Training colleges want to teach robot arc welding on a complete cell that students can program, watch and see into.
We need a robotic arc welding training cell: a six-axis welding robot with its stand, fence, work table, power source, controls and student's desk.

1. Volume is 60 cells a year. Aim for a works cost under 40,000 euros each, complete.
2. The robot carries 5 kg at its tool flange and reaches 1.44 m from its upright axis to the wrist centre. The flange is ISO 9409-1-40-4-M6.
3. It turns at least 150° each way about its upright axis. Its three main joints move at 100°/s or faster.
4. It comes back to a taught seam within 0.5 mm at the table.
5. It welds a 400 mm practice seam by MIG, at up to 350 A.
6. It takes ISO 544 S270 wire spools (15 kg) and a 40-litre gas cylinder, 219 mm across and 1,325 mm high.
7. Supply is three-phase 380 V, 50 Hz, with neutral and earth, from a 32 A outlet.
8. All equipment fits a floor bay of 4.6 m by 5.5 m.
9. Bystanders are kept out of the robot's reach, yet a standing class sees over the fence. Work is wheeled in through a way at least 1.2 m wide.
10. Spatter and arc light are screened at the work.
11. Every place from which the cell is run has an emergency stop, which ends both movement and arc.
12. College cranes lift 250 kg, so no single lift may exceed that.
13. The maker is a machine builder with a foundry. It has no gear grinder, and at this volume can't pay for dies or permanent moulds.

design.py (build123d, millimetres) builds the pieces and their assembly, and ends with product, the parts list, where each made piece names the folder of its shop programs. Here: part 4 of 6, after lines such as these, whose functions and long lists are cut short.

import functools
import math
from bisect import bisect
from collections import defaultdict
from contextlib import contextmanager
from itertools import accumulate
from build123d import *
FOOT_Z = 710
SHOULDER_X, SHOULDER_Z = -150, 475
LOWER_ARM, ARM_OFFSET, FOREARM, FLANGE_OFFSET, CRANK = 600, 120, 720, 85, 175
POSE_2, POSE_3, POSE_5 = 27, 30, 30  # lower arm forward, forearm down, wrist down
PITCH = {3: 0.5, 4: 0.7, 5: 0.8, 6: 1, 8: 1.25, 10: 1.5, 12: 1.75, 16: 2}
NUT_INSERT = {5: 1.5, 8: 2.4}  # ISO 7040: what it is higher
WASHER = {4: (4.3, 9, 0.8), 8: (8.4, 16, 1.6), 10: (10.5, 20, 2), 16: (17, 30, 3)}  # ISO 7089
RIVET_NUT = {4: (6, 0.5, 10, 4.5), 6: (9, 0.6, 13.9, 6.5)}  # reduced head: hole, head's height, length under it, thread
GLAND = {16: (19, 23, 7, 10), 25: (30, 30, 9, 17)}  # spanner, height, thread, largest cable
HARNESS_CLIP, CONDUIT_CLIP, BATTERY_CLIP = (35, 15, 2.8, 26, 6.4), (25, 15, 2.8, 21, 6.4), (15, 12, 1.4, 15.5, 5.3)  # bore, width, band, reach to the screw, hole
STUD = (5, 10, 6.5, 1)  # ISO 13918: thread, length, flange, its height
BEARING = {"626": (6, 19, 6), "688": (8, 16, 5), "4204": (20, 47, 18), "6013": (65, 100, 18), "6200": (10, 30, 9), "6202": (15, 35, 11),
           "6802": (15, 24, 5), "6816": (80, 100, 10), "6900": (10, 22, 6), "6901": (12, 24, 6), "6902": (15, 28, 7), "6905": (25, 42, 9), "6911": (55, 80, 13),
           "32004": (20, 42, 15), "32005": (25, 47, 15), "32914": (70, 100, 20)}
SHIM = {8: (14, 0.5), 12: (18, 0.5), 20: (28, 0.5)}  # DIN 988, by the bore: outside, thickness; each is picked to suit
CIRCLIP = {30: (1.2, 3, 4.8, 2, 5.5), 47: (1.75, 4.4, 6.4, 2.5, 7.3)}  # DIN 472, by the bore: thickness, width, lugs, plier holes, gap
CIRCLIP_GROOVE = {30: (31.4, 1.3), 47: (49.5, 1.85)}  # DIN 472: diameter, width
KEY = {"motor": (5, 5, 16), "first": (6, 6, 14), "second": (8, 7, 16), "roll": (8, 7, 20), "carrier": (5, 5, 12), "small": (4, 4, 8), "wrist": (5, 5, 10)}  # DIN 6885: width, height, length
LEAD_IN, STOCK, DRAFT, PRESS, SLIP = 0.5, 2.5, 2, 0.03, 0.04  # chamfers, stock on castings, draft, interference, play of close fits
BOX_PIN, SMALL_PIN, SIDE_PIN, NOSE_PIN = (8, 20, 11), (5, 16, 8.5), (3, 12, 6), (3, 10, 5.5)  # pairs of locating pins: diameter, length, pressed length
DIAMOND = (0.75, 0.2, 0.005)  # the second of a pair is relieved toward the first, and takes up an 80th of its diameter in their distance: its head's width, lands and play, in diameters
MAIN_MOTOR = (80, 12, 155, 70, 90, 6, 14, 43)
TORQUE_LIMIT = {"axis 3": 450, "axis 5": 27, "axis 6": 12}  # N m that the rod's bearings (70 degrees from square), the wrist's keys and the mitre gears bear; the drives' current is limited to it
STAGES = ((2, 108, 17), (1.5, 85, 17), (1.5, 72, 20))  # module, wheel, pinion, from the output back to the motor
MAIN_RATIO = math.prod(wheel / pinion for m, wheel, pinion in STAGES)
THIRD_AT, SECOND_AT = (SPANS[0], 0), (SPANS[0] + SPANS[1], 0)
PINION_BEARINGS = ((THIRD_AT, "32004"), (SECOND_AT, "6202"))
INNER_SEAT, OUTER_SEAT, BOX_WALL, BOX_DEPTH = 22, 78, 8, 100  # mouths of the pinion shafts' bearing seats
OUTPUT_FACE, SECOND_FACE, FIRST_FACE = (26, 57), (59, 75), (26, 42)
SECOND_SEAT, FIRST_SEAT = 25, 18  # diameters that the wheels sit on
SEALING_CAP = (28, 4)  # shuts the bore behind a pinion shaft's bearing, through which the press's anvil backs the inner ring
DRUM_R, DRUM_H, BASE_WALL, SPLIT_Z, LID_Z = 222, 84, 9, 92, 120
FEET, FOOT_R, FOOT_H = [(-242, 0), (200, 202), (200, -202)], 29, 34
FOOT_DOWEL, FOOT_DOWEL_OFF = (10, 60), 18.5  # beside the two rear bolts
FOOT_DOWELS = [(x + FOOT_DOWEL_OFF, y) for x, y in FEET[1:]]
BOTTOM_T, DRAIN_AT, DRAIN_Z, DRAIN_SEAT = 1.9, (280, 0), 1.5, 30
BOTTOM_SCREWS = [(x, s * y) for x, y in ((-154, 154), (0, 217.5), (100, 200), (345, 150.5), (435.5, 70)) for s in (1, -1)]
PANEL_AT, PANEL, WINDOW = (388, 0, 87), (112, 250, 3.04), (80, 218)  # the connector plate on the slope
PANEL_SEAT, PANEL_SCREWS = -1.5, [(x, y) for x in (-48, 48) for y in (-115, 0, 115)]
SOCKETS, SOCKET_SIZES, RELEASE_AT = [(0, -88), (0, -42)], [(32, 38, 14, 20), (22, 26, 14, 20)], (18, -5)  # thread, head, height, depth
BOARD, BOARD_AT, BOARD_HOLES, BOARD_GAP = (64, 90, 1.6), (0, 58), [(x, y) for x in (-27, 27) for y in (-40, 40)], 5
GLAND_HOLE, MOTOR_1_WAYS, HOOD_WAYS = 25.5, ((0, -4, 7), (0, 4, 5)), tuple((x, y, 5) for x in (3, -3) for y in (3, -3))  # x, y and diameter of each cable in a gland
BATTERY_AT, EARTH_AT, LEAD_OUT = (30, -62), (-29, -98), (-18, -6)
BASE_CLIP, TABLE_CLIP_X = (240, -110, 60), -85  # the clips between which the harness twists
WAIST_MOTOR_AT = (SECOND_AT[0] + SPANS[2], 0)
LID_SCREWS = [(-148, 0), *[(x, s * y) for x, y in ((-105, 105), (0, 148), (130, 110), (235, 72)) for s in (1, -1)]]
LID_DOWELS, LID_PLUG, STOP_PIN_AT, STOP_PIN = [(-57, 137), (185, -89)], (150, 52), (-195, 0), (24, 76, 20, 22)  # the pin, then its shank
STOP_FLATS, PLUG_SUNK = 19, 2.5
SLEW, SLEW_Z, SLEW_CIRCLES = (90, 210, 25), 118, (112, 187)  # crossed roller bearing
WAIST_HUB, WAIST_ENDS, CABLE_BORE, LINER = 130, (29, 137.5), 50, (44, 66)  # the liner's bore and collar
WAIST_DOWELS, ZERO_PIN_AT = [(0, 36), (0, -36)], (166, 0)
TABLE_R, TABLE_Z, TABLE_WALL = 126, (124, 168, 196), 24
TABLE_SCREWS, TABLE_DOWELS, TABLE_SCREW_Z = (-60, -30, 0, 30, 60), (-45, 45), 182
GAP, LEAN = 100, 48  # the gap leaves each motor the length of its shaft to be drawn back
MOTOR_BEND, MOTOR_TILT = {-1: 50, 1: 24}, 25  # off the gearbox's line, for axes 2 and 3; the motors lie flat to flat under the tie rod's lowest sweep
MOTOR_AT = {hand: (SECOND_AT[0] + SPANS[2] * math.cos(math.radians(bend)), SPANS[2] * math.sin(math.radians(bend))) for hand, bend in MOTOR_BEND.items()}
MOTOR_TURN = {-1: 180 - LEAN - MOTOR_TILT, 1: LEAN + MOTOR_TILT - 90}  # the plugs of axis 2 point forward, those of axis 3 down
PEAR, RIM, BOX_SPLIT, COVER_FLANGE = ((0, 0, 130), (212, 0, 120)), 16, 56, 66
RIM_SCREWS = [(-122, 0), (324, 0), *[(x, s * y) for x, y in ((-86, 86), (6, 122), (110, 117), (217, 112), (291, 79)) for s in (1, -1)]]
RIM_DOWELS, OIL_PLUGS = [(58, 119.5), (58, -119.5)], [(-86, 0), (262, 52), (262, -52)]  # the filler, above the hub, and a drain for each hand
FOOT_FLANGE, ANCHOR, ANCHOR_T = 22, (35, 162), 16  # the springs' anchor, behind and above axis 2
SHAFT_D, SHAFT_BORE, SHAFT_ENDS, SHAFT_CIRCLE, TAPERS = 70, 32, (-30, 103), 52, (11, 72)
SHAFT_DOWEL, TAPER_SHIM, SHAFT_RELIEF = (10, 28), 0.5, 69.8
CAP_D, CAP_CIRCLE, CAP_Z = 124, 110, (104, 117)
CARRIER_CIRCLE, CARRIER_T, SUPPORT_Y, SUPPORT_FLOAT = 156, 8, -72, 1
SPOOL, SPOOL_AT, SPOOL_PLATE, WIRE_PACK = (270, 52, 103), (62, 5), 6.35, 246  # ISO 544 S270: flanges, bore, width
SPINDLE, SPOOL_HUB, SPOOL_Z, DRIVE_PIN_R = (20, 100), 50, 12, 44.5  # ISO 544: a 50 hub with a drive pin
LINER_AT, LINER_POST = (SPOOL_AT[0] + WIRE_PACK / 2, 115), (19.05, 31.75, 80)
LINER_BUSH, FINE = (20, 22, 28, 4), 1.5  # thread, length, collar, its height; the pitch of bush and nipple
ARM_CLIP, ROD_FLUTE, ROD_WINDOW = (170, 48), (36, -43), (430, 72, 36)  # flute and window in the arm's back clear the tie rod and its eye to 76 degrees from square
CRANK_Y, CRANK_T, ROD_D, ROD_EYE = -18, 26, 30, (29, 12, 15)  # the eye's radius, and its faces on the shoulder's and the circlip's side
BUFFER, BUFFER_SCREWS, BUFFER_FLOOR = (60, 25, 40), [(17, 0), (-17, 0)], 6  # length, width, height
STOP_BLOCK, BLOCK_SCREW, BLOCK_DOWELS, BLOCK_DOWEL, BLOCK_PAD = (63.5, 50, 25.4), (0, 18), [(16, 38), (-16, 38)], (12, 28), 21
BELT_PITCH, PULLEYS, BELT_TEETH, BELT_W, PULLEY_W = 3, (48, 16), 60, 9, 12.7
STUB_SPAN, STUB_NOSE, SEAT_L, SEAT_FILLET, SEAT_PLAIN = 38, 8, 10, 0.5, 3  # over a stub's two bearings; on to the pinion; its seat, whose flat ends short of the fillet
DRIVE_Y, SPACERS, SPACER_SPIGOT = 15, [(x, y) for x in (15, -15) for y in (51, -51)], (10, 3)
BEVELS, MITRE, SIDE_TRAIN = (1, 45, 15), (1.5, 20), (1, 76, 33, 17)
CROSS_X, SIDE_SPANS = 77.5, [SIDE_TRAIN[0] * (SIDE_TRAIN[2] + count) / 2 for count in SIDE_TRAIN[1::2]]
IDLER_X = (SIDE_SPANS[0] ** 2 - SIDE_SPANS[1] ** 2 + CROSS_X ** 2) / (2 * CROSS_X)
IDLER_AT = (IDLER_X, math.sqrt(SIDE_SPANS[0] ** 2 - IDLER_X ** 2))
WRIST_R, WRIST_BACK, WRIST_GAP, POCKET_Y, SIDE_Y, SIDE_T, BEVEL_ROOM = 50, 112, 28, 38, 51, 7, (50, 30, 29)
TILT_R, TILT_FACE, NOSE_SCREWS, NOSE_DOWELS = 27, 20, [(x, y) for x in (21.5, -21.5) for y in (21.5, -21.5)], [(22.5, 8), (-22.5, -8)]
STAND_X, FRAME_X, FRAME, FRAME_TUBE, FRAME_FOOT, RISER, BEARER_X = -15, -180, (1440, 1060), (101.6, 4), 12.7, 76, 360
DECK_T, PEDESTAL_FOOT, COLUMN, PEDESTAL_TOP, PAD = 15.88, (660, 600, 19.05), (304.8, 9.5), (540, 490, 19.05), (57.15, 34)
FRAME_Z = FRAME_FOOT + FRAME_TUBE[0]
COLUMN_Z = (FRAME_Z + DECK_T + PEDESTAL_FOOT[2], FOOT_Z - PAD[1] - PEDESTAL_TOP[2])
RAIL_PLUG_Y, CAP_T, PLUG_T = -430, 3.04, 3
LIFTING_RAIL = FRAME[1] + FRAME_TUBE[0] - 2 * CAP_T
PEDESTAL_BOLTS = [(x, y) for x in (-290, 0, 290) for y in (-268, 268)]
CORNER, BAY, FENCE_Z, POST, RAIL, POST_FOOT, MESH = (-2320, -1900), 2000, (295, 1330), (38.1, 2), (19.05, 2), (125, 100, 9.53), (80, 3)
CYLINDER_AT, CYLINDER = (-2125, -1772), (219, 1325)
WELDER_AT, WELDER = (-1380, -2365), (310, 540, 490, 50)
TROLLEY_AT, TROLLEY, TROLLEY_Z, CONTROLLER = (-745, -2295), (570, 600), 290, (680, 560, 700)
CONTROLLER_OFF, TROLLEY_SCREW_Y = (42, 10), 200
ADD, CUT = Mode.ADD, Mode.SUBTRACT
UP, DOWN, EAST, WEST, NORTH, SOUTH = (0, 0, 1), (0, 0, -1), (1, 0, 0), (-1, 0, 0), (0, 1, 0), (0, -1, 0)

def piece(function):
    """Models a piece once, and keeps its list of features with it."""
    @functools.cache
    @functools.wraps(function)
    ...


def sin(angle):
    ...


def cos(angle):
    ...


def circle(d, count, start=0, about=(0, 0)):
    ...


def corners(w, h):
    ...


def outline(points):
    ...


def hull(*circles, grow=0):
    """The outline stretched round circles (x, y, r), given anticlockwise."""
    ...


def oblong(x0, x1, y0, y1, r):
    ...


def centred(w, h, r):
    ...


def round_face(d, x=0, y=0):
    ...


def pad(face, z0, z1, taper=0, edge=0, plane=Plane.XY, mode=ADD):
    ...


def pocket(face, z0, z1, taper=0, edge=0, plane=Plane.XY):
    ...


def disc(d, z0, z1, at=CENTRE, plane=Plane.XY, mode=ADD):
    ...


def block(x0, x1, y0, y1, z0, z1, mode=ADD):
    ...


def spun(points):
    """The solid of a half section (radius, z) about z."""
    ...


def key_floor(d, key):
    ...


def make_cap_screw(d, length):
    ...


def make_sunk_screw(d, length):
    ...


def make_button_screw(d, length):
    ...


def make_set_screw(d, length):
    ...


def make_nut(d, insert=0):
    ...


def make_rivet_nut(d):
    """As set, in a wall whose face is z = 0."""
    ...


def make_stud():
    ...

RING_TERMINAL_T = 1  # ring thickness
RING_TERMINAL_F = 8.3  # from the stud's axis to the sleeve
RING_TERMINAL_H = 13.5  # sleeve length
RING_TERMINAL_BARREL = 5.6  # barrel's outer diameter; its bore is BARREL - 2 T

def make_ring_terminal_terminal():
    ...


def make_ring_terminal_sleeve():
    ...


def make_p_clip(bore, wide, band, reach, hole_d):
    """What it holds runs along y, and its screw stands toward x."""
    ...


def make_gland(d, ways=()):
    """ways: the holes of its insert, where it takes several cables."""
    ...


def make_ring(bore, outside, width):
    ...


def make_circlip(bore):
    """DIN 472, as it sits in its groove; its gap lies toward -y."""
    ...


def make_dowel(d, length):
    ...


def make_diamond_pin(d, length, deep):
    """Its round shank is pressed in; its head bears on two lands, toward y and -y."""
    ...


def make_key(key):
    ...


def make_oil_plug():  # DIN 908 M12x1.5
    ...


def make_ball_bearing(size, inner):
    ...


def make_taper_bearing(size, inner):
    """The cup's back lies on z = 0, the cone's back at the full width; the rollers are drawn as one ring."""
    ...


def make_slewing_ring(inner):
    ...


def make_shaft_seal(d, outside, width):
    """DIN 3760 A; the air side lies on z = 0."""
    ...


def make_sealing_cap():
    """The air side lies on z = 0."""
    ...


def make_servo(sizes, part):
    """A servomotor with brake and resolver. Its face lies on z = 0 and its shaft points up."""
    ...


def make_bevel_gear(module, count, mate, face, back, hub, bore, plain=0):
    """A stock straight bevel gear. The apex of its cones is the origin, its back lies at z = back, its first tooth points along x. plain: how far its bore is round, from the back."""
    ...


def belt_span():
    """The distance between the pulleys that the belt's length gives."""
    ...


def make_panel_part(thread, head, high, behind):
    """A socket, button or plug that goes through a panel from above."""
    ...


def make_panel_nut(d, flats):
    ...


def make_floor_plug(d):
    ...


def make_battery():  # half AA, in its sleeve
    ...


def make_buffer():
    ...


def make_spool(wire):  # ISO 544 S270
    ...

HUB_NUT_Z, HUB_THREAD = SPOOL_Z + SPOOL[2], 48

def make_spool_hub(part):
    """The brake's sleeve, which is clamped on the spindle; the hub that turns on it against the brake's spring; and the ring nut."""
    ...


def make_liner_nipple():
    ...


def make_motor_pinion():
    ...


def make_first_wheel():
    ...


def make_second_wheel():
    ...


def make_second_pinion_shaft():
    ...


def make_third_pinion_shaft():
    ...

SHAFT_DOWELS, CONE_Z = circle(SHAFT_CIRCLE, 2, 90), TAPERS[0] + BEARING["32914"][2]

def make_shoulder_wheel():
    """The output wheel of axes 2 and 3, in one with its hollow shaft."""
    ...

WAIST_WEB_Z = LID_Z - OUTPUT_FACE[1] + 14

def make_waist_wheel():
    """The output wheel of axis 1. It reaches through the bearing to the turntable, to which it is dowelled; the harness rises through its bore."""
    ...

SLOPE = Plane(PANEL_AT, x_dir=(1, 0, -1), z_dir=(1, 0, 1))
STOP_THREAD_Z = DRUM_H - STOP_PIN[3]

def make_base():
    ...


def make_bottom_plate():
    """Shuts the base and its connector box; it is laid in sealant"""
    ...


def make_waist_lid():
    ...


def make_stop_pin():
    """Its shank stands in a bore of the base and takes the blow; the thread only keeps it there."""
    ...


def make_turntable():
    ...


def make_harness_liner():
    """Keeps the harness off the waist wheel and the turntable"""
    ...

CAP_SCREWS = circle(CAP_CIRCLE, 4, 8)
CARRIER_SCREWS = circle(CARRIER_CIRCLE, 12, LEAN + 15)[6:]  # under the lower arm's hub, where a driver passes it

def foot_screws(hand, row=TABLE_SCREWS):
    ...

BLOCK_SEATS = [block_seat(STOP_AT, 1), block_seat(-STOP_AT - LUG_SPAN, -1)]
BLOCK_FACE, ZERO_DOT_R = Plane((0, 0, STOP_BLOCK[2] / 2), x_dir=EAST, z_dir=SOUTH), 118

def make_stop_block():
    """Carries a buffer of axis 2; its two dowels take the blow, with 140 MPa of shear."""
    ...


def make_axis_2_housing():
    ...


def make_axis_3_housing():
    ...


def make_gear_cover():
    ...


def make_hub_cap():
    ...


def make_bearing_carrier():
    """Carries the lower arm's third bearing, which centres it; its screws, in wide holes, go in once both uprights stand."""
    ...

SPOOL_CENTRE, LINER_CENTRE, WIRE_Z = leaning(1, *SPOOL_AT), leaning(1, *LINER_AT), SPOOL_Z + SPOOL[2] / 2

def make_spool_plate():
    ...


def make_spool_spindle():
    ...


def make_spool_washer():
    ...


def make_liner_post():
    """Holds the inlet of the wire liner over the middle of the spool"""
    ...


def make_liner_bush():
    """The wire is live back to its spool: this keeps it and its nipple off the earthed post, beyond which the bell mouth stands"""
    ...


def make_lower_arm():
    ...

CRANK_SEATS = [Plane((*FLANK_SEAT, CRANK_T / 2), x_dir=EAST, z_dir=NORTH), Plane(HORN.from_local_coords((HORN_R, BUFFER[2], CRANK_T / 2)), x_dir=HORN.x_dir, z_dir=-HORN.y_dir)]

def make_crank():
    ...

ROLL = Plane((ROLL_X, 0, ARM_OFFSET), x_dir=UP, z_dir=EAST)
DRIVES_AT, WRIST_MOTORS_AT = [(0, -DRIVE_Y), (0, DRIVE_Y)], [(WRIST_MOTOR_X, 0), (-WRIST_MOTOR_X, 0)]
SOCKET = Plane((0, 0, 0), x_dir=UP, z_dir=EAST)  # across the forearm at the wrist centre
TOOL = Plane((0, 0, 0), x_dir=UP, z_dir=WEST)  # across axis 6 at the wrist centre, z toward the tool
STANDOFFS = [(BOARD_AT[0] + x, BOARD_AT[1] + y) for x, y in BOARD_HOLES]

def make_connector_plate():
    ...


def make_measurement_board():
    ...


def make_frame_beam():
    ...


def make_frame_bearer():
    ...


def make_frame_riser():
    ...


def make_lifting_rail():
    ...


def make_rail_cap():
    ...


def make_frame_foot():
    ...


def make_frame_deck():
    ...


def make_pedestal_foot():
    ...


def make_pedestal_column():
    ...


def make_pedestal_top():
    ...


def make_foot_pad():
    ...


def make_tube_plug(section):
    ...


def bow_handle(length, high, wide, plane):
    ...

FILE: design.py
@piece
def make_cylinder_sling():
    """Round the corner post, which is its origin, through the mesh and round the cylinder."""
    post, stile, rope = POST[0] / 2 - 3, RAIL[0] / 2 - 3, 4
    inside = [(-post, -post, 3), (post, -post, 3), (2 * MESH[0], (RAIL[0] + MESH[1]) / 2, 2.3), (CYLINDER_AT[0] - CORNER[0], CYLINDER_AT[1] - CORNER[1], CYLINDER[0] / 2), (-stile, post + RAIL[0], 3), (-post, post, 3)]
    path = hull(*inside, grow=rope / 2).outer_wire()
    with BuildPart() as sling:
        sweep(Plane(path @ 0, z_dir=path % 0) * round_face(rope), path)
    return sling.part


@piece
def make_cylinder_valve():
    with BuildPart() as valve:
        add(spun([(0, -22), (14, -22), (14, 0), (55, 0), (55, 22), (40, 34), (20, 36), (17, 110), (8, 112), (8, 128), (30, 130), (30, 146), (0, 150)]))
        disc(22, -45, 0, [(0, 75)], Plane.YZ)
    return valve.part


@piece
def make_regulator():
    with BuildPart() as regulator:
        disc(30, -75, -33, [(0, 75)], Plane.YZ)
        disc(22, -45, -33, [(0, 75)], Plane.YZ, CUT)
        disc(56, -30, 35, [(-95, 75)], Plane.XZ)  # heated body
        disc(12, 75, 125, [(-85, 0)])
        disc(54, -10, 16, [(-85, 145)], Plane.XZ)  # gauge
        disc(16, -165, -95, [(0, 75)], Plane.YZ)
        disc(24, 55, 215, [(-160, 0)])  # flow meter
        disc(9, 20, 55, [(-160, 0)])
    return regulator.part


@piece
def make_welder(side):
    """A 350 A MIG inverter: its case with front, handles and wheels, or its right (1) or left (-1) side panel."""
    w, d, h, low = WELDER
    with BuildPart() as welder:
        if side:
            pad(outline([(-d / 2 - 12, low), (d / 2, low), (d / 2, low + h - 45), (-d / 2, low + h - 45), (-d / 2 - 22, low + h - 190), (-d / 2 - 22, low + 120)]), -1, 1, plane=Plane.YZ)
            for k in range(9):
                block(-1, 1, -185, -105, low + 85 + 24 * k, low + 93 + 24 * k, CUT)
            disc(9, 0, 3 * side, [(y, low + z) for y in (-255, 255) for z in (25, 215, 425)] + [(0, low + z) for z in (25, 425)], Plane.YZ)  # screw heads
        else:
            pad(oblong(2 - w / 2, w / 2 - 2, low, low + h, 10), -d / 2, d / 2, plane=Plane.XZ)
            pocket(oblong(5 - w / 2, w / 2 - 5, low + 3, low + h - 3, 7), 3 - d / 2, d / 2 - 16, plane=Plane.XZ)
            for k in range(8):  # louvres
                pocket(outline([(-d / 2, low + 22 + 36 * k), (14 - d / 2, low + 44 + 36 * k), (-d / 2, low + 44 + 36 * k)]), 14 - w / 2, w / 2 - 95, plane=Plane.YZ)
            for z in (400, 445):  # displays
                block(25 - w / 2, 85 - w / 2, -d / 2, 2 - d / 2, low + z, low + z + 28, CUT)
            for x in (10, 60, 110):  # knobs, over rocker switches
                disc(26, d / 2, d / 2 + 16, [(x, low + 455)], Plane.XZ)
                block(x - 8, x + 8, -d / 2 - 6, -d / 2, low + 385, low + 411)
            disc(12, d / 2, d / 2 + 8, [(-32, low + z) for z in (398, 455)], Plane.XZ)  # lamp and trimmer
            pad(oblong(w / 2 - 82, w / 2 - 18, low + 35, low + 295, 4), d / 2, d / 2 + 3, plane=Plane.XZ)
            disc(38, d / 2, d / 2 + 22, [(w / 2 - 50, low + z) for z in (70, 165, 260)], Plane.XZ)  # return, current and control sockets, on their plate
            for x in (-1, 1):  # the top cover's screw heads
                disc(9, x * (w / 2 - 3), x * (w / 2 + 1), [(y, low + h - 32) for y in (-235, 0, 235)], Plane.YZ)
            for y in (-1, 1):
                bow_handle(215, 56, 26, Plane((0, y * (d / 2 - 50), low + h)))
                for x in (-1, 1):
                    disc(64, x * (w / 2 - 34), x * (w / 2 - 8), [(y * (d / 2 - 45), 32)], Plane.YZ)
    return welder.part


STRIP, PENDANT_PLUG = 130, (-260, 250)  # the controller's operator panel
CONTROLLER_NUTS = [(x - CONTROLLER_OFF[0], y - CONTROLLER_OFF[1]) for x, y in corners(TROLLEY[0], 2 * TROLLEY_SCREW_Y)]


@piece
def make_controller(part):
    """The robot's controller, closed as it is sold: its cabinet, or the black operator panel and lifting bars."""
    w, d, h = CONTROLLER
    middle = (STRIP - w) / 2
    with BuildPart() as box:
        if part == "cabinet":
            pad(centred(w, d, 6), 0, h)
            pad(oblong(-w / 2, w / 2, 0, d / 2 + 52, 6), 0, 240)
            block(3 - w / 2, w / 2 - 3, 12 - d / 2, d / 2 - 3, 3, h - 3, CUT)
            block(3 - w / 2, w / 2 - 3, 0, d / 2 + 49, 3, 237, CUT)
            block(-150, 150, 100, 250, 3, 170)  # transformer
            disc(16, 3, 16, CONTROLLER_NUTS)
            disc(8, 0, 16, CONTROLLER_NUTS, mode=CUT)
            for side in (1, -1):  # the seams of the rear covers
                block(side * (w / 2 - 1), side * w / 2, 190, 193, 0, h, CUT)
                block(side * (w / 2 - 1), side * w / 2, 190, d / 2, 394, 397, CUT)
            block(-w / 2, STRIP - w / 2, -d / 2, 10 - d / 2, 0, h, CUT)
            block(STRIP - w / 2, w / 2, 22 - d / 2, 25 - d / 2, h - 1, h, CUT)  # the door's seam
            block(w / 2 - 1, w / 2, 22 - d / 2, 25 - d / 2, 0, h, CUT)
        elif part == "panel":
            block(-w / 2, STRIP - w / 2 - 3, -d / 2, 10 - d / 2, 0, h - 20)
            pad(oblong(-w / 2, STRIP - w / 2 - 3, -d / 2 - 8, 10 - d / 2, 6), h - 20, h, edge=4)  # its cap
            disc(60, d / 2, d / 2 + 4, [(middle, h - 170)], Plane.XZ)
            for size, z, out in ((26, h - 85, 8), (24, h - 235, 14), (28, h - 280, 26)):  # motors on, mode key, main switch
                disc(size, d / 2, d / 2 + out, [(middle, z)], Plane.XZ)
            disc(34, d / 2, d / 2 + 45, [PENDANT_PLUG], Plane.XZ)
            disc(30, d / 2, d / 2 + 24, [(PENDANT_PLUG[0] - 42, PENDANT_PLUG[1])], Plane.XZ)  # capped service socket
        elif part == "handle":
            pad(oblong(STRIP + 25 - w / 2, STRIP + 60 - w / 2, 180, 440, 14), d / 2, d / 2 + 16, edge=6, plane=Plane.XZ)
        else:
            pad(oblong(-200, 200, -30, 62, 26), 14, 20, plane=Plane.YZ)
            block(14, 20, -200, 200, -30, 0, CUT)
            block(-16, 20, -200, 200, 0, 6)
            disc(32, 14, 20, [(y, 34) for y in (-165, 165)], Plane.YZ, CUT)  # lifting eyes
            disc(14, 6, 13, [(-3, y) for y in (-180, 0, 180)])  # screw heads
    return box.part


PENDANT = Plane((0, -55, 110), x_dir=EAST, z_dir=(0, -sin(55), cos(55)))


@piece
def make_pendant(holder):
    with BuildPart() as pendant:
        if holder:
            pad(outline([(-105, 0), (75, 0), (75, 150), (20, 190), (-105, 40)]), -115, 55, plane=Plane.YZ)
            pocket(centred(400, 190, 5), 0, 100, plane=PENDANT)
            pocket(outline([(-101, 4), (71, 4), (71, 147), (21, 184), (-95, 20)]), -111, 51, plane=Plane.YZ)
        else:
            pad(hull((95, 55, 32), (-100, 55, 32), (-100, -55, 32), (70, -55, 32), (120, -5, 40)), 0, 42, edge=12, plane=PENDANT)
            pocket(oblong(-100, 40, -52, 58, 3), 39, 42, plane=PENDANT)
            disc(14, 42, 44, [(57, y) for y in range(-44, 57, 20)], PENDANT)  # keys
            disc(22, 42, 72, [(105, -10)], PENDANT)  # joystick
            disc(32, 42, 64, [(92, 55)], PENDANT)  # emergency stop
    return pendant.part


# ======================================================================== assembly: what each copy is, where it lies, and how it goes in
PIECES, SHAPES, PLACES, BODIES = {}, {}, defaultdict(list), defaultdict(list, cell=[])
JOINS, JOINTS, COUPLES, DRIVES, LOOPS, SPRINGS, STEPS, MOUNTED, BESIDE, EARTHS = [], [], [], [], [], [], [[]], [], [], {}
ORANGE, GREEN, BLACK, SLATE, LIGHT = "#e8601c paint", "#13704a paint", "#17151a paint", "#4b505e paint", "#b4b6b6 paint"
AMBER, SILVER, BRIGHT = "#f08a30 paint", "#a9a9ad paint", "ground steel"
IRON, ALLOY, GEAR_STEEL, STEEL, C45, ALUMINIUM = "cast iron", "aluminium A356", "case-hardening steel 16MnCr5", "mild steel S235", "steel C45", "aluminium 6061-T6"
WELDABLE, ALLOY_STEEL = "structural steel S355", "alloy steel 42CrMo4"
FLIP, TURN_OVER = Rot(180, 0, 0), Rot(0, 180, 0)


def made(name, shape, material, finish, **more):
    SHAPES[name], PIECES[name] = shape, {"folder": name.lower().replace(" ", "_"), "material": material, "finish": finish, **more}
    return name


def bought(name, shape, sold_as, **more):
    SHAPES[name], PIECES[name] = shape, {"bought": sold_as, **more}
    return name


def unit(name, shape, sold_as, material, finish, grams=None, **more):
    return bought(name, shape, sold_as, material=material, finish=finish, **({"grams": grams} if grams else {}), **more)


def thread(male, d, z0, z1, at=(0, 0), pitch=None):
    return {"male": male, "d": d, "pitch": pitch or PITCH[d], "from": [*at, z0], "to": [*at, z1]}


def spot(frame, x=0, y=0, z=0):
    return [round(v, 4) for v in (frame * Pos(x, y, z)).position]


def aim(frame, way=UP, length=1):
    return [round(length * v, 6) for v in (frame * Pos(*way)).position - frame.position]


def lying(at, way, x_dir=None):
    return Plane(at, x_dir=x_dir, z_dir=way).location


def copy(name, body, place):
    PLACES[name].append(place)
    BODIES[body].append(f"{name}-{len(PLACES[name])}")
    return BODIES[body][-1]


def step(copies, *moves, **more):
    """Puts copies in; the moves lead from their place outward."""
    way = {"path": list(moves)} if len(moves) > 1 else {"from": list(Vector(moves[0]).normalized()), "travel": round(Vector(moves[0]).length, 1)} if moves else {}
    STEPS[-1].append({"put": list(copies), **way, **more})


def put(name, body, place, *moves, by=None, to=(), **more):
    """One copy. A move is a vector, or a length along the piece's own z."""
    one = copy(name, body, place)
    step([one], *(m if isinstance(m, (list, tuple)) else aim(place, UP, m) for m in moves), **more)
    JOINS.extend([one, other, by] for other in ([to] if isinstance(to, str) else to))
    return one


def put_all(name, body, places, travel, by=None, to=None, then=()):
    """Copies that don't touch each other, all along the first one's z."""
    copies = [copy(name, body, place) for place in places]
    step(copies, aim(places[0], UP, travel), *then)
    JOINS.extend([one, to, by] for one in copies if to)
    return copies


@contextmanager
def group(name, *moves):
    """Builds what follows aside, and then puts it in as one."""
    STEPS.append([])
    yield
    STEPS[-2].append({"group": name, "steps": STEPS.pop()})
    step(["@" + name], *moves)


def holes(frame, points, z, turn=Location()):
    return [frame * Pos(x, y, z) * turn for x, y in points]


def screws(d, length, body, places, kind="ISO4762", *then, extra=2, finish="blackened steel"):
    # on the arm they are grade 12.9 and set in anaerobic compound, which locks them and seals the holes that open into oil; it is no piece
    title, maker = {"ISO4762": ("Screw", make_cap_screw), "ISO10642": ("Countersunk screw", make_sunk_screw), "ISO7380": ("Button screw", make_button_screw), "ISO4026": ("Set screw", make_set_screw)}[kind]
    name = bought(f"{title} M{d}x{length}", maker(d, length), f"{kind} M{d}x{length}", finish=finish)
    return put_all(name, body, places, length + extra, then=then)


def radial_screws(d, length, body, frame, mouths, kind):
    for mouth, way in mouths:
        screws(d, length, body, [frame * lying(mouth, -Vector(way))], kind)


def washers(d, body, places, *then, travel=10):
    return put_all(bought(f"Washer M{d}", make_ring(*WASHER[d]), f"ISO7089 M{d}"), body, places, travel, then=then)


def nuts(d, body, places, travel=15):
    return put_all(bought(f"Nut M{d}", make_nut(d), f"ISO4032 M{d}"), body, places, travel)


def locking_nuts(d, body, places, *then):
    return put_all(bought(f"Locking nut M{d}", make_nut(d, NUT_INSERT[d]), f"ISO7040 M{d}"), body, places, 20, then=then)


def rivet_nuts(d, places, into):
    _, _, length, threaded = RIVET_NUT[d]
    name = unit(f"Rivet nut M{d}", make_rivet_nut(d), f"blind rivet nut M{d}, reduced head, sheet 0.5-3, steel", "steel", "zinc steel", threads=[thread(False, d, threaded - length, -length)])
    JOINS.extend([nut, wall, "crimp"] for nut, wall in zip(put_all(name, "cell", places, length + 2), into))


def stud(body, place, sheet):
    d, length, _, flange = STUD
    put(unit("Weld stud", make_stud(), f"weld stud M{d} x {length}, ISO 13918 PT, steel 4.8, copper plated", "steel", "copper", threads=[thread(True, d, length, flange)]), body, place, 10, by="weld", to=sheet)
    return place * Pos(0, 0, flange)


def earth_stud(name, body, place, sheet):
    ring = stud(body, place, sheet)
    sold_as = "crimp ring terminal M5, yellow, 4-6 mm2"
    step([copy(unit("Earth terminal", make_ring_terminal_terminal(), sold_as, "copper, tinned", "tin", 1.41), body, ring),
          copy(unit("Earth terminal sleeve", make_ring_terminal_sleeve(), sold_as, "pvc", "yellow plastic", 0.19), body, ring)], aim(ring, UP, 12))
    locking_nuts(5, body, [ring * Pos(0, 0, RING_TERMINAL_T)])
    EARTHS[name] = via(body, ring, (RING_TERMINAL_F + RING_TERMINAL_H, 0, RING_TERMINAL_BARREL / 2), WEST)


def harness_clip(body, place, name="Harness clip", sizes=HARNESS_CLIP):
    put(unit(name, make_p_clip(*sizes), f"rubber-lined steel cable clamp, {sizes[0]} bore, {sizes[1]} wide, for an M6 screw", "steel", "black rubber", round(0.65 * sizes[0])), body, place, 20)
    screws(6, 12, body, [place * Pos(sizes[3], 0, 2.8)])


def nylon_clip(name, body, place):
    return put(unit(name, make_p_clip(*BATTERY_CLIP), "nylon P-clip 15 mm, 12 wide, M5, black", "PA6", "black plastic", 1.6), body, place, 12)


def shim(bore, body, place, *moves):
    """Lies behind the face z = 0 of place."""
    outside, thick = SHIM[bore]
    name = unit(f"Shim {bore}x{outside}", make_ring(bore + 0.1, outside, thick), f"shim ring DIN988 {bore} x {outside} x {thick}", "spring steel", "steel")
    put(name, body, place * Pos(0, 0, -thick), *moves)


def driven(joint, motor, rated, peak, gearing, speed, **more):
    """gearing: the ratio times its efficiency."""
    most = TORQUE_LIMIT.get(joint, math.inf)
    DRIVES.append({"joint": joint, "by": motor, "rated": round(min(rated * gearing, most)), "peak": round(min(peak * gearing, most)), "speed": speed, "brake": True, **more})


def dowels(d, length, body, places, into):
    return put_all(bought(f"Dowel {d}x{length}", make_dowel(d, length), f"ISO2338 {d}x{length}"), body, places, length, "press", into)


def pin_pair(sizes, body, frame, points, face, into):
    """A round dowel and a diamond pin, whose lands lie across the line between the two."""
    d, length, deep = sizes
    first, second = (Vector(*point, face - deep) for point in points)
    dowels(d, length, body, [frame * Pos(first)], into)
    name = unit(f"Diamond pin {d}x{length}", make_diamond_pin(*sizes), f"diamond locating pin {d} x {length}, press shank p6, head {d - DIAMOND[2] * d:g} over lands of {DIAMOND[1] * d:g}, hardened and ground", "steel", BRIGHT)
    put(name, body, frame * lying(second, UP, first - second), length, by="press", to=into)


def key(size, d, z, body, frame, *then):
    w, h, length = KEY[size]
    name = unit(f"Key {w}x{h}x{length}", make_key(size), f"parallel key DIN6885 A {w} x {h} x {length}, steel C45", C45, "steel")
    return put(name, body, frame * lying((key_floor(d, size), 0, z), EAST, UP), aim(frame, EAST, h + 1), *then)


def bearing(size, housed, turning, place, travel, into=None):
    """Both rings of a rolling bearing; gives the inner one."""
    bore, outside, width = BEARING[size]
    taper, stocked = len(size) == 5, size in ("626", "688", "6200", "6202", "6802", "6900", "6901", "6902")
    kind = "taper roller" if taper else "sealed double-row ball" if size.startswith("42") else "sealed ball"
    sold_as = f"BEARING {size}" if stocked else f"{kind} bearing {size}, {bore} x {outside} x {width}"
    rings = [copy(bought(f"Bearing {size} {ring} ring", (make_taper_bearing if taper else make_ball_bearing)(size, ring == "inner"), sold_as, **({} if stocked else {"material": "bearing steel 100Cr6", "finish": BRIGHT})), body, place)
             for ring, body in (("outer", housed), ("inner", turning))]
    step(rings, aim(place, UP, travel))
    if into:  # seats at the ring's own size are H7 push fits; a shaft's two seats face each other, or a retainer shuts the ring in
        JOINS.append([rings[0], into, "press"])
    return rings[1]


def circlip(size, body, place, into):
    """Shuts a bearing in against its seat's shoulder; place is the bearing's outer face."""
    bore = BEARING[size][1]
    sold_as = "bore circlip DIN 472 {} x {}, groove {} x {}".format(bore, CIRCLIP[bore][0], *CIRCLIP_GROOVE[bore])
    put(unit(f"Circlip {bore}", make_circlip(bore), sold_as, "spring steel", "blackened steel", flexible=True), body, place, 10, by="snap", to=into)


def seal(d, outside, width, body, place, travel, into):
    name = unit(f"Shaft seal {d}x{outside}x{width}", make_shaft_seal(d, outside, width), f"rotary shaft seal {d} x {outside} x {width}, type A, nbr", "rubber NBR", "black rubber")
    return put(name, body, place, travel, by="press", to=into)


def oil_plugs(body, places):
    put_all(unit("Sealing ring", make_ring(12.2, 16, 1.5), "flat sealing ring DIN 7603 12 x 16 x 1.5, copper, for M12", "copper", "copper"), body, places, 5)
    put_all(unit("Oil plug", make_oil_plug(), "screw plug DIN908 M12x1.5, steel, hexagon socket 6", "steel", "blackened steel", threads=[thread(True, 12, -2.25, -12, pitch=1.5)]), body, [place * Pos(0, 0, 1.5) for place in places], 14)


def panel_part(name, sizes, sold_as, material, finish, grams, body, place, panel):
    """A socket or button, drawn tight from behind by its nut."""
    d, behind = sizes[0], sizes[3]
    one = put(unit(name, make_panel_part(*sizes), sold_as, material, finish, grams, threads=[thread(True, d, 0, -behind, pitch=1)]), body, place, behind + 2)
    panel_nut(d, body, place * Pos(0, 0, -panel) * FLIP, behind)
    return one


def panel_nut(d, body, place, travel):
    put(unit(f"Panel nut M{d}", make_panel_nut(d, d + 5), f"mounting nut M{d}x1, {d + 5} across flats", "brass", "nickel", threads=[thread(False, d, 0, 4, pitch=1)]), body, place, travel)


def harness_gland(name, ways, body, place, panel):
    """Seals and grips several cables where they leave a sheet."""
    sold_as = f"cable gland M25 x 1.5 with an insert for {len(ways)} cables, nylon, IP68"
    put(unit(name, make_gland(25, ways), sold_as, "PA6", "black plastic", threads=[thread(True, 25, 0, -GLAND[25][2], pitch=1.5)]), body, place, 12)
    put(unit("Gland nut", make_panel_nut(25, 30), "lock nut M25x1.5 for a cable gland", "brass", "nickel", threads=[thread(False, 25, 0, 4, pitch=1.5)]), body, place * Pos(0, 0, -panel) * FLIP, 12)


def hinge(name, parent, child, at, axis, **more):
    JOINTS.append({"name": name, "type": "hinge", "on": parent, "moves": child, "at": at, "axis": axis, **more})


def geared(name, parent, at, axis, drive, ratio, between):
    hinge(name, parent, name, at, axis)
    COUPLES.append({"follows": name, "drive": drive, "ratio": ratio, "between": between})


def meshed(count, turn, toward, other, back=None):
    """The angle at which a gear of `other` teeth meshes with one that stands at `turn`; toward and back point at the mesh from each."""
    return (toward + 180 if back is None else back) - (180 - (toward - turn) * count) / other


def servo(sizes, body, rotor, place, turn):
    """A motor as it comes from its maker; gives its case and rotor."""
    main = sizes == MAIN_MOTOR
    title, sold_as = ("Main", "AC servomotor 1 kW, 3.2 N m, 3000 rpm, 4.5 A, with shaft seal, 24 V brake and resolver") if main else ("Wrist", "AC servomotor 200 W, 0.64 N m, 3000 rpm, 1.6 A, with shaft seal, 24 V brake and resolver")
    parts = [copy(unit(f"{title} motor {part}", make_servo(sizes, part), sold_as, material, finish, grams[not main]), rotor if part == "rotor" else body, place * Rot(0, 0, turn * (part == "rotor")))
             for part, material, finish, grams in (("case", "aluminium", ORANGE, (2900, 850)), ("rotor", "steel", "steel", (900, 250)), ("brake", "steel", "zinc steel", (600, 230)), ("resolver", "steel", "copper", (150, 70)))]
    step(parts)
    return parts[:2]


def spur_train(axis_name, body, frame, axis, turn, output, inner_rings, housing):
    """The pinion shafts of one main axis, into an open gearbox; gives the first wheel and its angle."""
    # each shaft is pressed in against an anvil under its inner ring, and takes its far bearing while it stands on one; the caps then shut the anvil's way
    # the box runs in oil; its joint face and the motor's flange are laid in anaerobic sealant, and the pinion is shrunk on warm
    (_, big, third_teeth), (_, second, second_teeth), _ = STAGES
    third_turn = meshed(big, turn, 0, third_teeth)
    second_turn = meshed(second, third_turn, 0, second_teeth)
    names, out = [f"{axis_name} {shaft}" for shaft in ("third shaft", "second shaft")], aim(frame, UP, 100)
    at = frame * Pos(*SECOND_AT) * Rot(0, 0, second_turn)
    with group(names[1], out):
        second_shaft = put(made("Second pinion shaft", make_second_pinion_shaft(), GEAR_STEEL, BRIGHT), names[1], at, by="press", to=inner_rings[1])
        key("first", FIRST_SEAT + PRESS, sum(FIRST_FACE) / 2 - 0.5, names[1], at)
        first_wheel = put(made("First wheel", make_first_wheel(), GEAR_STEEL, BRIGHT), names[1], at, -40, by="press", to=second_shaft)
    at = frame * Pos(*THIRD_AT) * Rot(0, 0, third_turn)
    with group(names[0], out):
        third_shaft = put(made("Third pinion shaft", make_third_pinion_shaft(), GEAR_STEEL, BRIGHT), names[0], at, by="press", to=inner_rings[0])
        key("second", SECOND_SEAT + PRESS, sum(SECOND_FACE) / 2 + 1, names[0], at)
        second_wheel = put(made("Second wheel", make_second_wheel(), GEAR_STEEL, BRIGHT), names[0], at, 40, by="press", to=third_shaft)
        shim(20, names[0], at * Pos(0, 0, OUTER_SEAT), 20)  # preloads the shaft's taper bearings
    for (at, size), name, shaft in zip(PINION_BEARINGS, names, (third_shaft, second_shaft)):
        JOINS.append([bearing(size, body, name, frame * Pos(*at, OUTER_SEAT + BEARING[size][2]) * TURN_OVER, -30), shaft, "press"])
    cap = unit("Sealing cap", make_sealing_cap(), "gearbox sealing cap VK {} x {}, nbr on steel".format(*SEALING_CAP), "rubber NBR", "black rubber")
    put_all(cap, body, holes(frame, (THIRD_AT, SECOND_AT), 0), -10, "press", housing)
    geared(names[0], body, spot(frame, *THIRD_AT), axis, axis_name, -big / third_teeth, [third_shaft, output])
    geared(names[1], body, spot(frame, *SECOND_AT), axis, names[0], -second / second_teeth, [second_shaft, second_wheel])
    return first_wheel, second_turn


def main_motor(axis_name, body, frame, axis, train, motor_at, bend, plugs):
    """Goes into a shut gearbox, and is shifted toward the first wheel before its screws are tightened."""
    (first_wheel, wheel_turn), (_, first, motor_teeth), name = train, STAGES[2], axis_name + " rotor"
    turn = meshed(first, wheel_turn, bend, motor_teeth)
    at, face = (frame * Pos(*motor_at) * Rot(0, 0, angle) for angle in (turn, plugs))
    with group(name, aim(frame, DOWN, MAIN_MOTOR[7] + 1)):
        motor = servo(MAIN_MOTOR, body, name, face, turn - plugs)
        key("motor", MAIN_MOTOR[6], sum(FIRST_FACE) / 2, name, at)
        pinion = put(made("Motor pinion", make_motor_pinion(), GEAR_STEEL, BRIGHT), name, at, 25, by="press", to=motor[1])
    screws(6, 25, body, holes(face, circle(MAIN_MOTOR[4], 4, 45), -MAIN_MOTOR[1], FLIP))
    geared(name, body, spot(frame, *motor_at), axis, axis_name + " second shaft", -first / motor_teeth, [pinion, first_wheel])
    driven(axis_name, motor, 3.2, 9.5, 0.94 * MAIN_RATIO, 120)


def pinion_bearings(axis_name, body, frame, into):
    """Those on the motor's side."""
    return [bearing(size, body, f"{axis_name} {shaft} shaft", frame * Pos(*at, INNER_SEAT - BEARING[size][2]), 60, into) for (at, size), shaft in zip(PINION_BEARINGS, ("third", "second"))]


FOOT = Pos(0, 0, FOOT_Z)
SHOULDER = FOOT * Pos(SHOULDER_X, 0, SHOULDER_Z)
LOWER = SHOULDER * Rot(0, -90 - POSE_2, 0)
CRANK_AT = SHOULDER * Rot(0, -POSE_3, 0)
UPPER = Pos(*spot(LOWER, LOWER_ARM)) * Rot(0, -POSE_3, 0)
ROLL_AT = UPPER * ROLL.location
WRIST = UPPER * Pos(-FOREARM, 0, ARM_OFFSET)
TILT = WRIST * Rot(0, -POSE_5, 0)
TOOL_AT = TILT * TOOL.location
PANEL_FACE = FOOT * SLOPE.location * Pos(0, 0, PANEL_SEAT)
ACROSS = list(SOUTH)


def gearbox_frame(hand):
    return SHOULDER * lying((0, -hand * GAP, 0), (0, -hand, 0), (cos(LEAN), 0, -sin(LEAN)))

def build_stand():
    at, side, half = Pos(FRAME_X, 0, 0), FRAME_TUBE[0], FRAME_TUBE[0] / 2
    middle = Pos(STAND_X - FRAME_X, 0, 0)
    ends, tube = corners(FRAME[0] - side - 20, FRAME[1]), lambda name, shape: made(name, shape, STEEL, AMBER)
    weld = lambda name, place, to, way=(0, 0, 200): put(name, "cell", at * place, way, by="weld", to=to)
    feet = put_all(tube("Frame foot", make_frame_foot()), "cell", holes(at, ends, 0), 50)
    MOUNTED.extend(feet)  # the floor anchors of frame and fence are left out
    beams = [weld(tube("Frame beam", make_frame_beam()), lying((-FRAME[0] / 2, y, FRAME_Z - half), EAST, NORTH), feet[k:k + 2]) for k, y in ((0, FRAME[1] / 2), (2, -FRAME[1] / 2))]
    bearers = [weld(tube("Frame bearer", make_frame_bearer()), middle * lying((x, half - FRAME[1] / 2, FRAME_Z - half), NORTH, EAST), beams) for x in (BEARER_X, -BEARER_X)]
    weld(tube("Frame deck", make_frame_deck()), middle * Pos(0, 0, FRAME_Z), bearers)
    risers = [weld(tube("Frame riser", make_frame_riser()), Pos(x, y, FRAME_Z), beams[y < 0]) for x, y in ends]
    rails = [weld(tube("Lifting rail", make_lifting_rail()), lying((ends[k][0], -LIFTING_RAIL / 2, FRAME_Z + RISER + half), NORTH, EAST), [risers[k], risers[3 - k]]) for k in (0, 1)]
    for x, y in corners(2 * ends[0][0], LIFTING_RAIL):
        weld(tube("Rail cap", make_rail_cap()), lying((x, y, FRAME_Z + RISER + half), (0, y, 0), EAST), rails[x < 0], (0, math.copysign(20, y), 0))
    plug = unit("Frame plug", make_tube_plug(FRAME_TUBE), "ribbed tube plug for 101.6 square tube", "LDPE", "black plastic")
    for x, y in corners(*FRAME):
        put(plug, "cell", at * lying((x, y, FRAME_Z - half), (x, 0, 0), NORTH), 20, by="press", to=beams[y < 0])
    for (x, _), rail in zip(ends, rails):
        put(unit("Rail plug", make_panel_part(20.2, 30, 2, 6), "hole plug 20, head 30", "LDPE", "grey plastic"), "cell", at * Pos(x, RAIL_PLUG_Y, FRAME_Z + RISER + side), 10, by="press", to=rail)
    with group("pedestal", (0, 0, 100)):
        foot = put(made("Pedestal foot", make_pedestal_foot(), STEEL, "#3a3a44 paint"), "cell", at * middle * Pos(0, 0, FRAME_Z + DECK_T))
        column = weld(made("Pedestal column", make_pedestal_column(), STEEL, BLACK), middle * Pos(0, 0, COLUMN_Z[0]), foot)
        top = weld(made("Pedestal top", make_pedestal_top(), STEEL, "#3a3a44 paint"), middle * Pos(0, 0, COLUMN_Z[1]), column)
    screws(12, 35, "cell", holes(at * middle, PEDESTAL_BOLTS, COLUMN_Z[0]), finish="zinc steel")
    dowels(*FOOT_DOWEL, "cell", holes(FOOT, FOOT_DOWELS, 12 - FOOT_DOWEL[1]), top)
    put_all(made("Foot pad", make_foot_pad(), STEEL, "zinc steel"), "cell", holes(FOOT, FEET, -PAD[1]), 60)


def build_waist():
    frame = FOOT * Pos(0, 0, LID_Z) * FLIP
    with group("base", (0, 0, 100)):
        base = put(made("Base", make_base(), IRON, ORANGE), "cell", FOOT)
        seal(70, 90, 10, "cell", FOOT * Pos(0, 0, LID_Z - OUTER_SEAT - 10.3), 80, base)
        pin_pair(BOX_PIN, "cell", FOOT, LID_DOWELS, SPLIT_Z, base)
        put(made("Stop pin", make_stop_pin(), ALLOY_STEEL, ORANGE, threads=[thread(True, 12, -STOP_PIN[3] - 3, -STOP_PIN[3] - 17)]), "cell", FOOT * Pos(*STOP_PIN_AT, DRUM_H + 2), 45)
        PIECES["Base"]["threads"] = [thread(False, 12, STOP_THREAD_Z, STOP_THREAD_Z - 18, STOP_PIN_AT)]
        harness_clip("cell", FOOT * lying(BASE_CLIP, DOWN, SOUTH))
        oil_plugs("cell", holes(FOOT, [DRAIN_AT], DRAIN_Z, FLIP))
        put(made("Bottom plate", make_bottom_plate(), "galvanised steel DX51D", "zinc steel"), "cell", FOOT * Pos(0, 0, -BOTTOM_T), -20)
        screws(4, 10, "cell", holes(FOOT, BOTTOM_SCREWS, -BOTTOM_T, FLIP), "ISO7380")
    washers(16, "cell", holes(FOOT, FEET, FOOT_H))
    screws(16, 90, "cell", holes(FOOT, FEET, FOOT_H + WASHER[16][2]))
    with group("waist gear", (0, 0, 120)):
        lid = put(made("Waist lid", make_waist_lid(), IRON, ORANGE), "cell", FOOT)
        seal(WAIST_HUB, 160, 12, "cell", FOOT * Pos(0, 0, SLEW_Z - 0.6) * FLIP, -30, lid)
        upper_rings = pinion_bearings("axis 1", "cell", frame, lid)
        sold_as, at = "bolted crossed roller bearing 90 x 210 x 25, static 76.8 kN", FOOT * Pos(0, 0, SLEW_Z)
        step([copy(unit("Waist bearing outer ring", make_slewing_ring(False), sold_as, "bearing steel", BRIGHT, 3041), "cell", at),
              copy(unit("Waist bearing inner ring", make_slewing_ring(True), sold_as, "bearing steel", BRIGHT, 1859, threads=[thread(False, 8, SLEW[2], 0, p) for p in circle(SLEW_CIRCLES[0], 12)]), "shoulder", at)], (0, 0, 40))
        screws(8, 30, "cell", holes(at, circle(SLEW_CIRCLES[1], 12, 15), SLEW[2] - 8.6))
        output = put(made("Waist wheel", make_waist_wheel(), GEAR_STEEL, BRIGHT), "shoulder", FOOT, -60)
        screws(8, 55, "shoulder", holes(FOOT, circle(SLEW_CIRCLES[0], 6), WAIST_WEB_Z, FLIP))
        dowels(*SHAFT_DOWEL, "shoulder", holes(FOOT, WAIST_DOWELS, WAIST_ENDS[1] - SHAFT_DOWEL[1] / 2), output)
        hinge("axis 1", "cell", "shoulder", spot(FOOT), list(UP), range=[-170, 170])
        train = spur_train("axis 1", "cell", frame, list(UP), 0, output, upper_rings, lid)
    screws(6, 25, "cell", holes(FOOT, LID_SCREWS, SPLIT_Z + 11))
    main_motor("axis 1", "cell", frame, list(UP), train, WAIST_MOTOR_AT, 0, 0)
    oil_plugs("cell", holes(FOOT, [LID_PLUG], LID_Z - PLUG_SUNK))  # 2.6 litres by measure, to the upper bearings: the air above takes up the oil's growth with heat
    table = put(made("Turntable", make_turntable(), IRON, ORANGE), "shoulder", FOOT, 60)
    screws(8, 40, "shoulder", holes(FOOT, circle(SLEW_CIRCLES[0], 6, 30), TABLE_Z[1] - 1))
    put(made("Harness liner", make_harness_liner(), "acetal (POM)", "black plastic"), "shoulder", FOOT, 150, by="press", to=output)
    harness_clip("shoulder", FOOT * lying((TABLE_CLIP_X, 0, TABLE_Z[1]), UP, NORTH))
    for hand in (1, -1):
        dowels(8, 28, "shoulder", holes(gearbox_frame(hand), foot_screws(hand, TABLE_DOWELS), -14), table)
    with group("connector plate", aim(PANEL_FACE, UP, 60)):
        plate = put(made("Connector plate", make_connector_plate(), STEEL, "zinc steel"), "cell", PANEL_FACE)
        inside = lambda x, y: PANEL_FACE * Pos(x, y) * FLIP
        earth_stud("connector plate", "cell", inside(*EARTH_AT) * Rot(0, 0, -90), plate)
        clip_at = stud("cell", inside(BATTERY_AT[0] - BATTERY_CLIP[3], BATTERY_AT[1]), plate) * Rot(0, 0, 180) * Pos(-BATTERY_CLIP[3], 0)
        clip = nylon_clip("Battery clip", "cell", clip_at)
        put(unit("Backup battery", make_battery(), "lithium backup battery 3.6 V 1.2 Ah, protected, with lead and plug", "PVC", "blue plastic", 12), "cell",
            clip_at * lying((0, 0, BATTERY_CLIP[0] / 2 + BATTERY_CLIP[2]), NORTH), 25, by="clamp", to=clip)
        locking_nuts(5, "cell", [clip_at * Pos(BATTERY_CLIP[3], 0, 2.8)])
        for name, sold_as, at, sizes in zip(("Power socket", "Signal socket"), ("circular panel socket, 22 + PE contacts of 13 A 400 V, keyed", "M23 panel socket, 12 pins, keyed"), SOCKETS, SOCKET_SIZES):
            panel_part(name, sizes, sold_as, "brass", "nickel", 4 * sizes[0], "cell", PANEL_FACE * Pos(*at, PANEL[2]), PANEL[2])
            PIECES[name]["threads"].append(thread(True, sizes[1], sizes[2], 0, pitch=1))
        panel_part("Brake release button", (12, 17, 6, 18), "brake release push button 12 mm, momentary, 24 V 5 A", "brass", "black plastic", 12, "cell", PANEL_FACE * Pos(*RELEASE_AT, PANEL[2]), PANEL[2])
        harness_gland("Motor gland", MOTOR_1_WAYS, "cell", PANEL_FACE * Pos(*LEAD_OUT, PANEL[2]), PANEL[2])
        put_all(unit("Board spacer", make_ring(3.2, 6, BOARD_GAP), f"aluminium round spacer M3 x {BOARD_GAP}, plain, outside 6", "aluminium", "aluminium"), "cell", holes(PANEL_FACE, STANDOFFS, 0, FLIP), 10)
        put(made("Measurement board", make_measurement_board(), "FR4", "green"), "cell", PANEL_FACE * Pos(*BOARD_AT, -BOARD_GAP) * FLIP, 20)
        screws(3, 10, "cell", holes(PANEL_FACE, STANDOFFS, -BOARD_GAP - BOARD[2], FLIP))
    screws(4, 10, "cell", holes(PANEL_FACE, PANEL_SCREWS, PANEL[2]))
    for name, at, (_, d, deep, _) in zip(("Power plug", "Signal plug"), SOCKETS, SOCKET_SIZES):
        put(unit(name, make_floor_plug(d), f"keyed cable plug with coupling nut, for the {name.split()[0].lower()} socket", "brass", "nickel", 5 * d, threads=[thread(False, d, 0, deep, pitch=1)]), "cell", PANEL_FACE * Pos(*at, PANEL[2]), 20)


def buffer_on(body, place):
    put(unit("Buffer", make_buffer(), "polyurethane buffer 60 x 25 x 40, 95 Shore A, with two steel-lined counterbores for M6", "TPU", "black rubber", 70), body, place, 20)
    screws(6, 16, body, holes(place, BUFFER_SCREWS, BUFFER_FLOOR), extra=BUFFER[2])


def build_gearbox(hand, axis_name, arm, pitch):
    """One upright of the shoulder, screwed to the turntable; pitch is the driven arm's angle up from the rear."""
    frame, turn = gearbox_frame(hand), hand * (pitch + LEAN)
    with group(axis_name + " gearbox", aim(frame, UP, 220)):
        housing = put(made(f"{axis_name.capitalize()} housing", make_axis_3_housing() if hand > 0 else make_axis_2_housing(), IRON, ORANGE), "shoulder", frame)
        cone = bearing("32914", "shoulder", arm, frame * Pos(0, 0, TAPERS[0]), 60, housing)
        rings = pinion_bearings(axis_name, "shoulder", frame, housing)
        output = put(made("Shoulder wheel", make_shoulder_wheel(), GEAR_STEEL, BRIGHT), arm, frame * Rot(0, 0, turn), 90, by="press", to=cone)
        dowels(*SHAFT_DOWEL, arm, holes(frame * Rot(0, 0, turn), SHAFT_DOWELS, SHAFT_ENDS[0] + SHAFT_DOWEL[1] / 2, FLIP), output)
        ring = unit("Taper shim", make_ring(SHAFT_D + 0.2, 90, TAPER_SHIM), f"shim ring DIN988 70 x 90 x {TAPER_SHIM}", "spring steel", "steel")
        put(ring, arm, frame * Pos(0, 0, TAPERS[1] - TAPER_SHIM), 40)  # picked in steps of 0.05 to preload the two taper bearings
        train = spur_train(axis_name, "shoulder", frame, ACROSS, turn, output, rings, housing)
        pin_pair(BOX_PIN, "shoulder", frame, RIM_DOWELS, BOX_SPLIT, housing)
        with group(axis_name + " cover", aim(frame, UP, 60)):
            cover = put(made("Gear cover", make_gear_cover(), IRON, ORANGE), "shoulder", frame)
            JOINS.append([bearing("32914", "shoulder", arm, frame * Pos(0, 0, TAPERS[1] + BEARING["32914"][2]) * FLIP, 50, cover), output, "press"])
        screws(6, 25, "shoulder", holes(frame, RIM_SCREWS, COVER_FLANGE - 1))
        seal(SHAFT_D, 90, 10, "shoulder", frame * Pos(0, 0, SHAFT_ENDS[1]) * FLIP, -20, cover)  # both seals come last: the press reaches the cones through their seats
        seal(SHAFT_D, 90, 10, "shoulder", frame * Pos(0, 0, 0.3), -60, housing)
        main_motor(axis_name, "shoulder", frame, ACROSS, train, MOTOR_AT[hand], MOTOR_BEND[hand], MOTOR_TURN[hand])
        oil_plugs("shoulder", holes(frame, OIL_PLUGS, BOX_DEPTH - 6))  # 3.2 litres by measure, to 20 under the axis: every mesh and bearing dips, and the air above takes up the oil's growth with heat
        for k, at in enumerate(frame * plane.location for plane in BLOCK_SEATS * (hand < 0)):
            dowels(*BLOCK_DOWEL, "shoulder", holes(at, BLOCK_DOWELS, -BLOCK_DOWEL[1] / 2), housing)
            with group(f"stop {k + 1}", aim(at, UP, 30)):
                put(made("Stop block", make_stop_block(), STEEL, "blackened steel"), "shoulder", at)
                buffer_on("shoulder", at * BLOCK_FACE.location)
            screws(12, 30, "shoulder", holes(at, [BLOCK_SCREW], STOP_BLOCK[2] - 13), extra=15)
    screws(10, 40, "shoulder", holes(frame, foot_screws(hand), FOOT_FLANGE - 1))


def close_gearbox(hand, arm, pitch):
    frame = gearbox_frame(hand)
    screws(10, 150, arm, holes(frame * Rot(0, 0, hand * (pitch + LEAN)), circle(SHAFT_CIRCLE, 6), SHAFT_ENDS[1]))
    put(made("Hub cap", make_hub_cap(), ALUMINIUM, ORANGE), "shoulder", frame, 30)


def build_shoulder():
    # each axis has its whole range with the other near its middle; the controller keeps the two arms within 70 degrees of square
    hinge("axis 2", "shoulder", "lower arm", spot(SHOULDER), ACROSS, range=[-70 - POSE_2, 70 - POSE_2], after={"axis 3": -POSE_3})
    hinge("axis 3", "shoulder", "crank", spot(SHOULDER), ACROSS, range=[-65 - POSE_3, 70 - POSE_3], after={"axis 2": -POSE_2})
    build_gearbox(-1, "axis 2", "lower arm", 90 + POSE_2)
    with group("lower arm", (0, -22, 0), aim(LOWER, EAST, 300)):
        arm = put(made("Lower arm", make_lower_arm(), ALLOY, ORANGE), "lower arm", LOWER)
        support = bearing("6816", "lower arm", "shoulder", SHOULDER * lying((0, SUPPORT_Y, 0), NORTH), -20, arm)
        harness_clip("lower arm", LOWER * lying((ARM_CLIP[0], 0, ARM_CLIP[1]), DOWN, NORTH), "Conduit clip", CONDUIT_CLIP)
    close_gearbox(-1, "lower arm", 90 + POSE_2)
    screws(6, 25, "shoulder", holes(gearbox_frame(-1), CAP_SCREWS, CAP_Z[1]))
    with group("crank", (0, 29, 0), aim(CRANK_AT, EAST, 220)):
        at = CRANK_AT * lying((0, CRANK_Y, 0), SOUTH, EAST)
        put(made("Crank", make_crank(), "ductile iron", ORANGE), "crank", at)
        for plane in CRANK_SEATS:
            buffer_on("crank", at * plane.location)
    put(made("Bearing carrier", make_bearing_carrier(), C45, "blackened steel"), "shoulder", gearbox_frame(1), 45, by="press", to=support)
    build_gearbox(1, "axis 3", "crank", POSE_3)
    screws(6, 20, "shoulder", holes(gearbox_frame(1), CARRIER_SCREWS, -CARRIER_T, FLIP), "ISO4762", (0, 0, -80), (-400, 0, 0))
    close_gearbox(1, "crank", POSE_3)


SPOOL_FACE = gearbox_frame(1) * Pos(0, 0, CAP_Z[1])
LINER_POST_AT = SPOOL_FACE * Pos(*LINER_CENTRE, SPOOL_PLATE) * Rot(0, 0, 90 + LEAN)
BUSH_AT = LINER_POST_AT * lying((LINER_POST[0] / 2, 0, WIRE_Z), EAST)
NIPPLE_AT = BUSH_AT * Pos(0, 0, LINER_BUSH[3])


def build_spool():
    at = SPOOL_FACE * Pos(*SPOOL_CENTRE, SPOOL_PLATE)
    with group("spool holder", (0, -30, 0)):
        plate = put(made("Spool plate", make_spool_plate(), STEEL, BLACK), "shoulder", SPOOL_FACE)
        put(made("Spool spindle", make_spool_spindle(), STEEL, BLACK), "shoulder", at, 30, by="weld", to=plate)
        put(made("Liner post", make_liner_post(), STEEL, BLACK), "shoulder", LINER_POST_AT, 30, by="weld", to=plate)
    screws(6, 30, "shoulder", holes(SPOOL_FACE, CAP_SCREWS, SPOOL_PLATE))
    d, length, *_ = LINER_BUSH
    PIECES["Liner post"]["threads"] = [{**thread(False, d, 0, 0, pitch=FINE), "from": [LINER_POST[0] / 2, 0, WIRE_Z], "to": [-LINER_POST[0] / 2, 0, WIRE_Z]}]
    put(made("Liner bush", make_liner_bush(), "acetal (POM)", "black plastic", threads=[thread(True, d, -3, -length, pitch=FINE)]), "shoulder", BUSH_AT, length + 2)
    put(unit("Liner nipple", make_liner_nipple(), "inlet nipple M12x1.5 with quick coupling for a plastic-sheathed wire liner", "brass", "brass", threads=[thread(True, 12, 0, -16, pitch=FINE)]), "shoulder", NIPPLE_AT, 20)
    sold_as, ends = "spool hub 50, ISO 544, with drive pin and a spring brake set to 1 N m", (HUB_NUT_Z + 12, HUB_NUT_Z - 3)
    hub = [copy(unit("Spool hub", make_spool_hub("hub"), sold_as, "PA6", "black plastic", threads=[thread(True, HUB_THREAD, *ends, pitch=3)]), "spool", at),
           copy(unit("Spool brake", make_spool_hub("brake"), sold_as, "PA6", "black plastic"), "shoulder", at)]
    step(hub, (0, -110, 0))
    put(made("Spool washer", make_spool_washer(), STEEL, BLACK), "shoulder", at * Pos(0, 0, SPINDLE[1] + 0.5), 35)
    screws(10, 25, "shoulder", [at * Pos(0, 0, SPINDLE[1] + 0.5 + 4.76)])
    sold_as, seated = "spool D270 with 15 kg of 1.0 mm copper-coated welding wire", at * Pos(0, 0, SPOOL_Z)
    step([copy(unit("Wire spool", make_spool(False), sold_as, "PS", "#1c1c28 plastic", 700), "spool", seated), copy(unit("Welding wire", make_spool(True), sold_as, "steel", "copper", 15000), "spool", seated)], (0, -120, 0))
    put(unit("Spool nut", make_spool_hub("nut"), "ring nut M48x3 for a spool hub", "PA6", "black plastic", threads=[thread(False, HUB_THREAD, HUB_NUT_Z, ends[0], pitch=3)]), "spool", at, 20)
    hinge("spool", "shoulder", "spool", spot(at), ACROSS, holds_by=hub)


def bevel(name, body, place, sizes, *moves, to=()):
    module, count, mate = sizes[:3]
    return put(unit(name, make_bevel_gear(*sizes), f"straight bevel gear, module {module}, {count} teeth for a mate of {mate}, hardened, bore {sizes[6]} with flat", "steel", "blackened steel"), body, place, *moves, by="press", to=to)


MITRE_GEAR = (MITRE[0], MITRE[1], MITRE[1], 6, TILT_FACE - SHIM[12][1], 19, 12)
BEVEL_WHEEL = (*BEVELS, 7, BEVEL_ROOM[1] - 0.5 - SHIM[8][1] - DRIVE_Y, 18, 8)
BEVEL_PINION = (BEVELS[0], BEVELS[2], BEVELS[1], 7, WRIST_BACK - STUB_NOSE - CROSS_X, 10.5, 6, SEAT_PLAIN + 0.3)
BELT_ANGLES = [math.degrees(math.atan2(m[1] - d[1], m[0] - d[0])) for d, m in zip(DRIVES_AT, WRIST_MOTORS_AT)]
BELT_LEAVES = math.degrees(math.acos((PULLEYS[0] - PULLEYS[1]) * BELT_PITCH / math.tau / belt_span()))


TWIST_TURN, WRIST_ACROSS = meshed(MITRE[1], 0, -90, MITRE[1], 180), WRIST * SOCKET.location


def side_turns(side):
    """The angles at which one cheek's wheel, idler, cross shaft and drive shaft mesh."""
    _, big, idle, small = SIDE_TRAIN
    turn = -POSE_5 if side > 0 else TWIST_TURN + POSE_5
    idler = meshed(big, turn, math.degrees(math.atan2(IDLER_AT[1], IDLER_X)), idle)
    cross = meshed(idle, idler, -math.degrees(math.atan2(IDLER_AT[1], CROSS_X - IDLER_X)), small)
    groove, pitch = BELT_ANGLES[side < 0] + BELT_LEAVES + 180 / PULLEYS[0], 360 / PULLEYS[0]
    drives = [meshed(BEVELS[1], cross, 0, BEVELS[2], -90 * side) + 360 * k / BEVELS[2] for k in range(BEVELS[2])]
    return turn, idler, cross, min(drives, key=lambda a: abs((a - groove + pitch / 2) % pitch - pitch / 2))


def large_washer(body, place):
    """With its screw."""
    put(unit("Large washer M5", make_ring(5.3, 15, 1.2), "large washer ISO7093 M5", "steel", "zinc steel"), body, place, 8)
    screws(5, 12, body, [place * Pos(0, 0, 1.2)], "ISO7380")
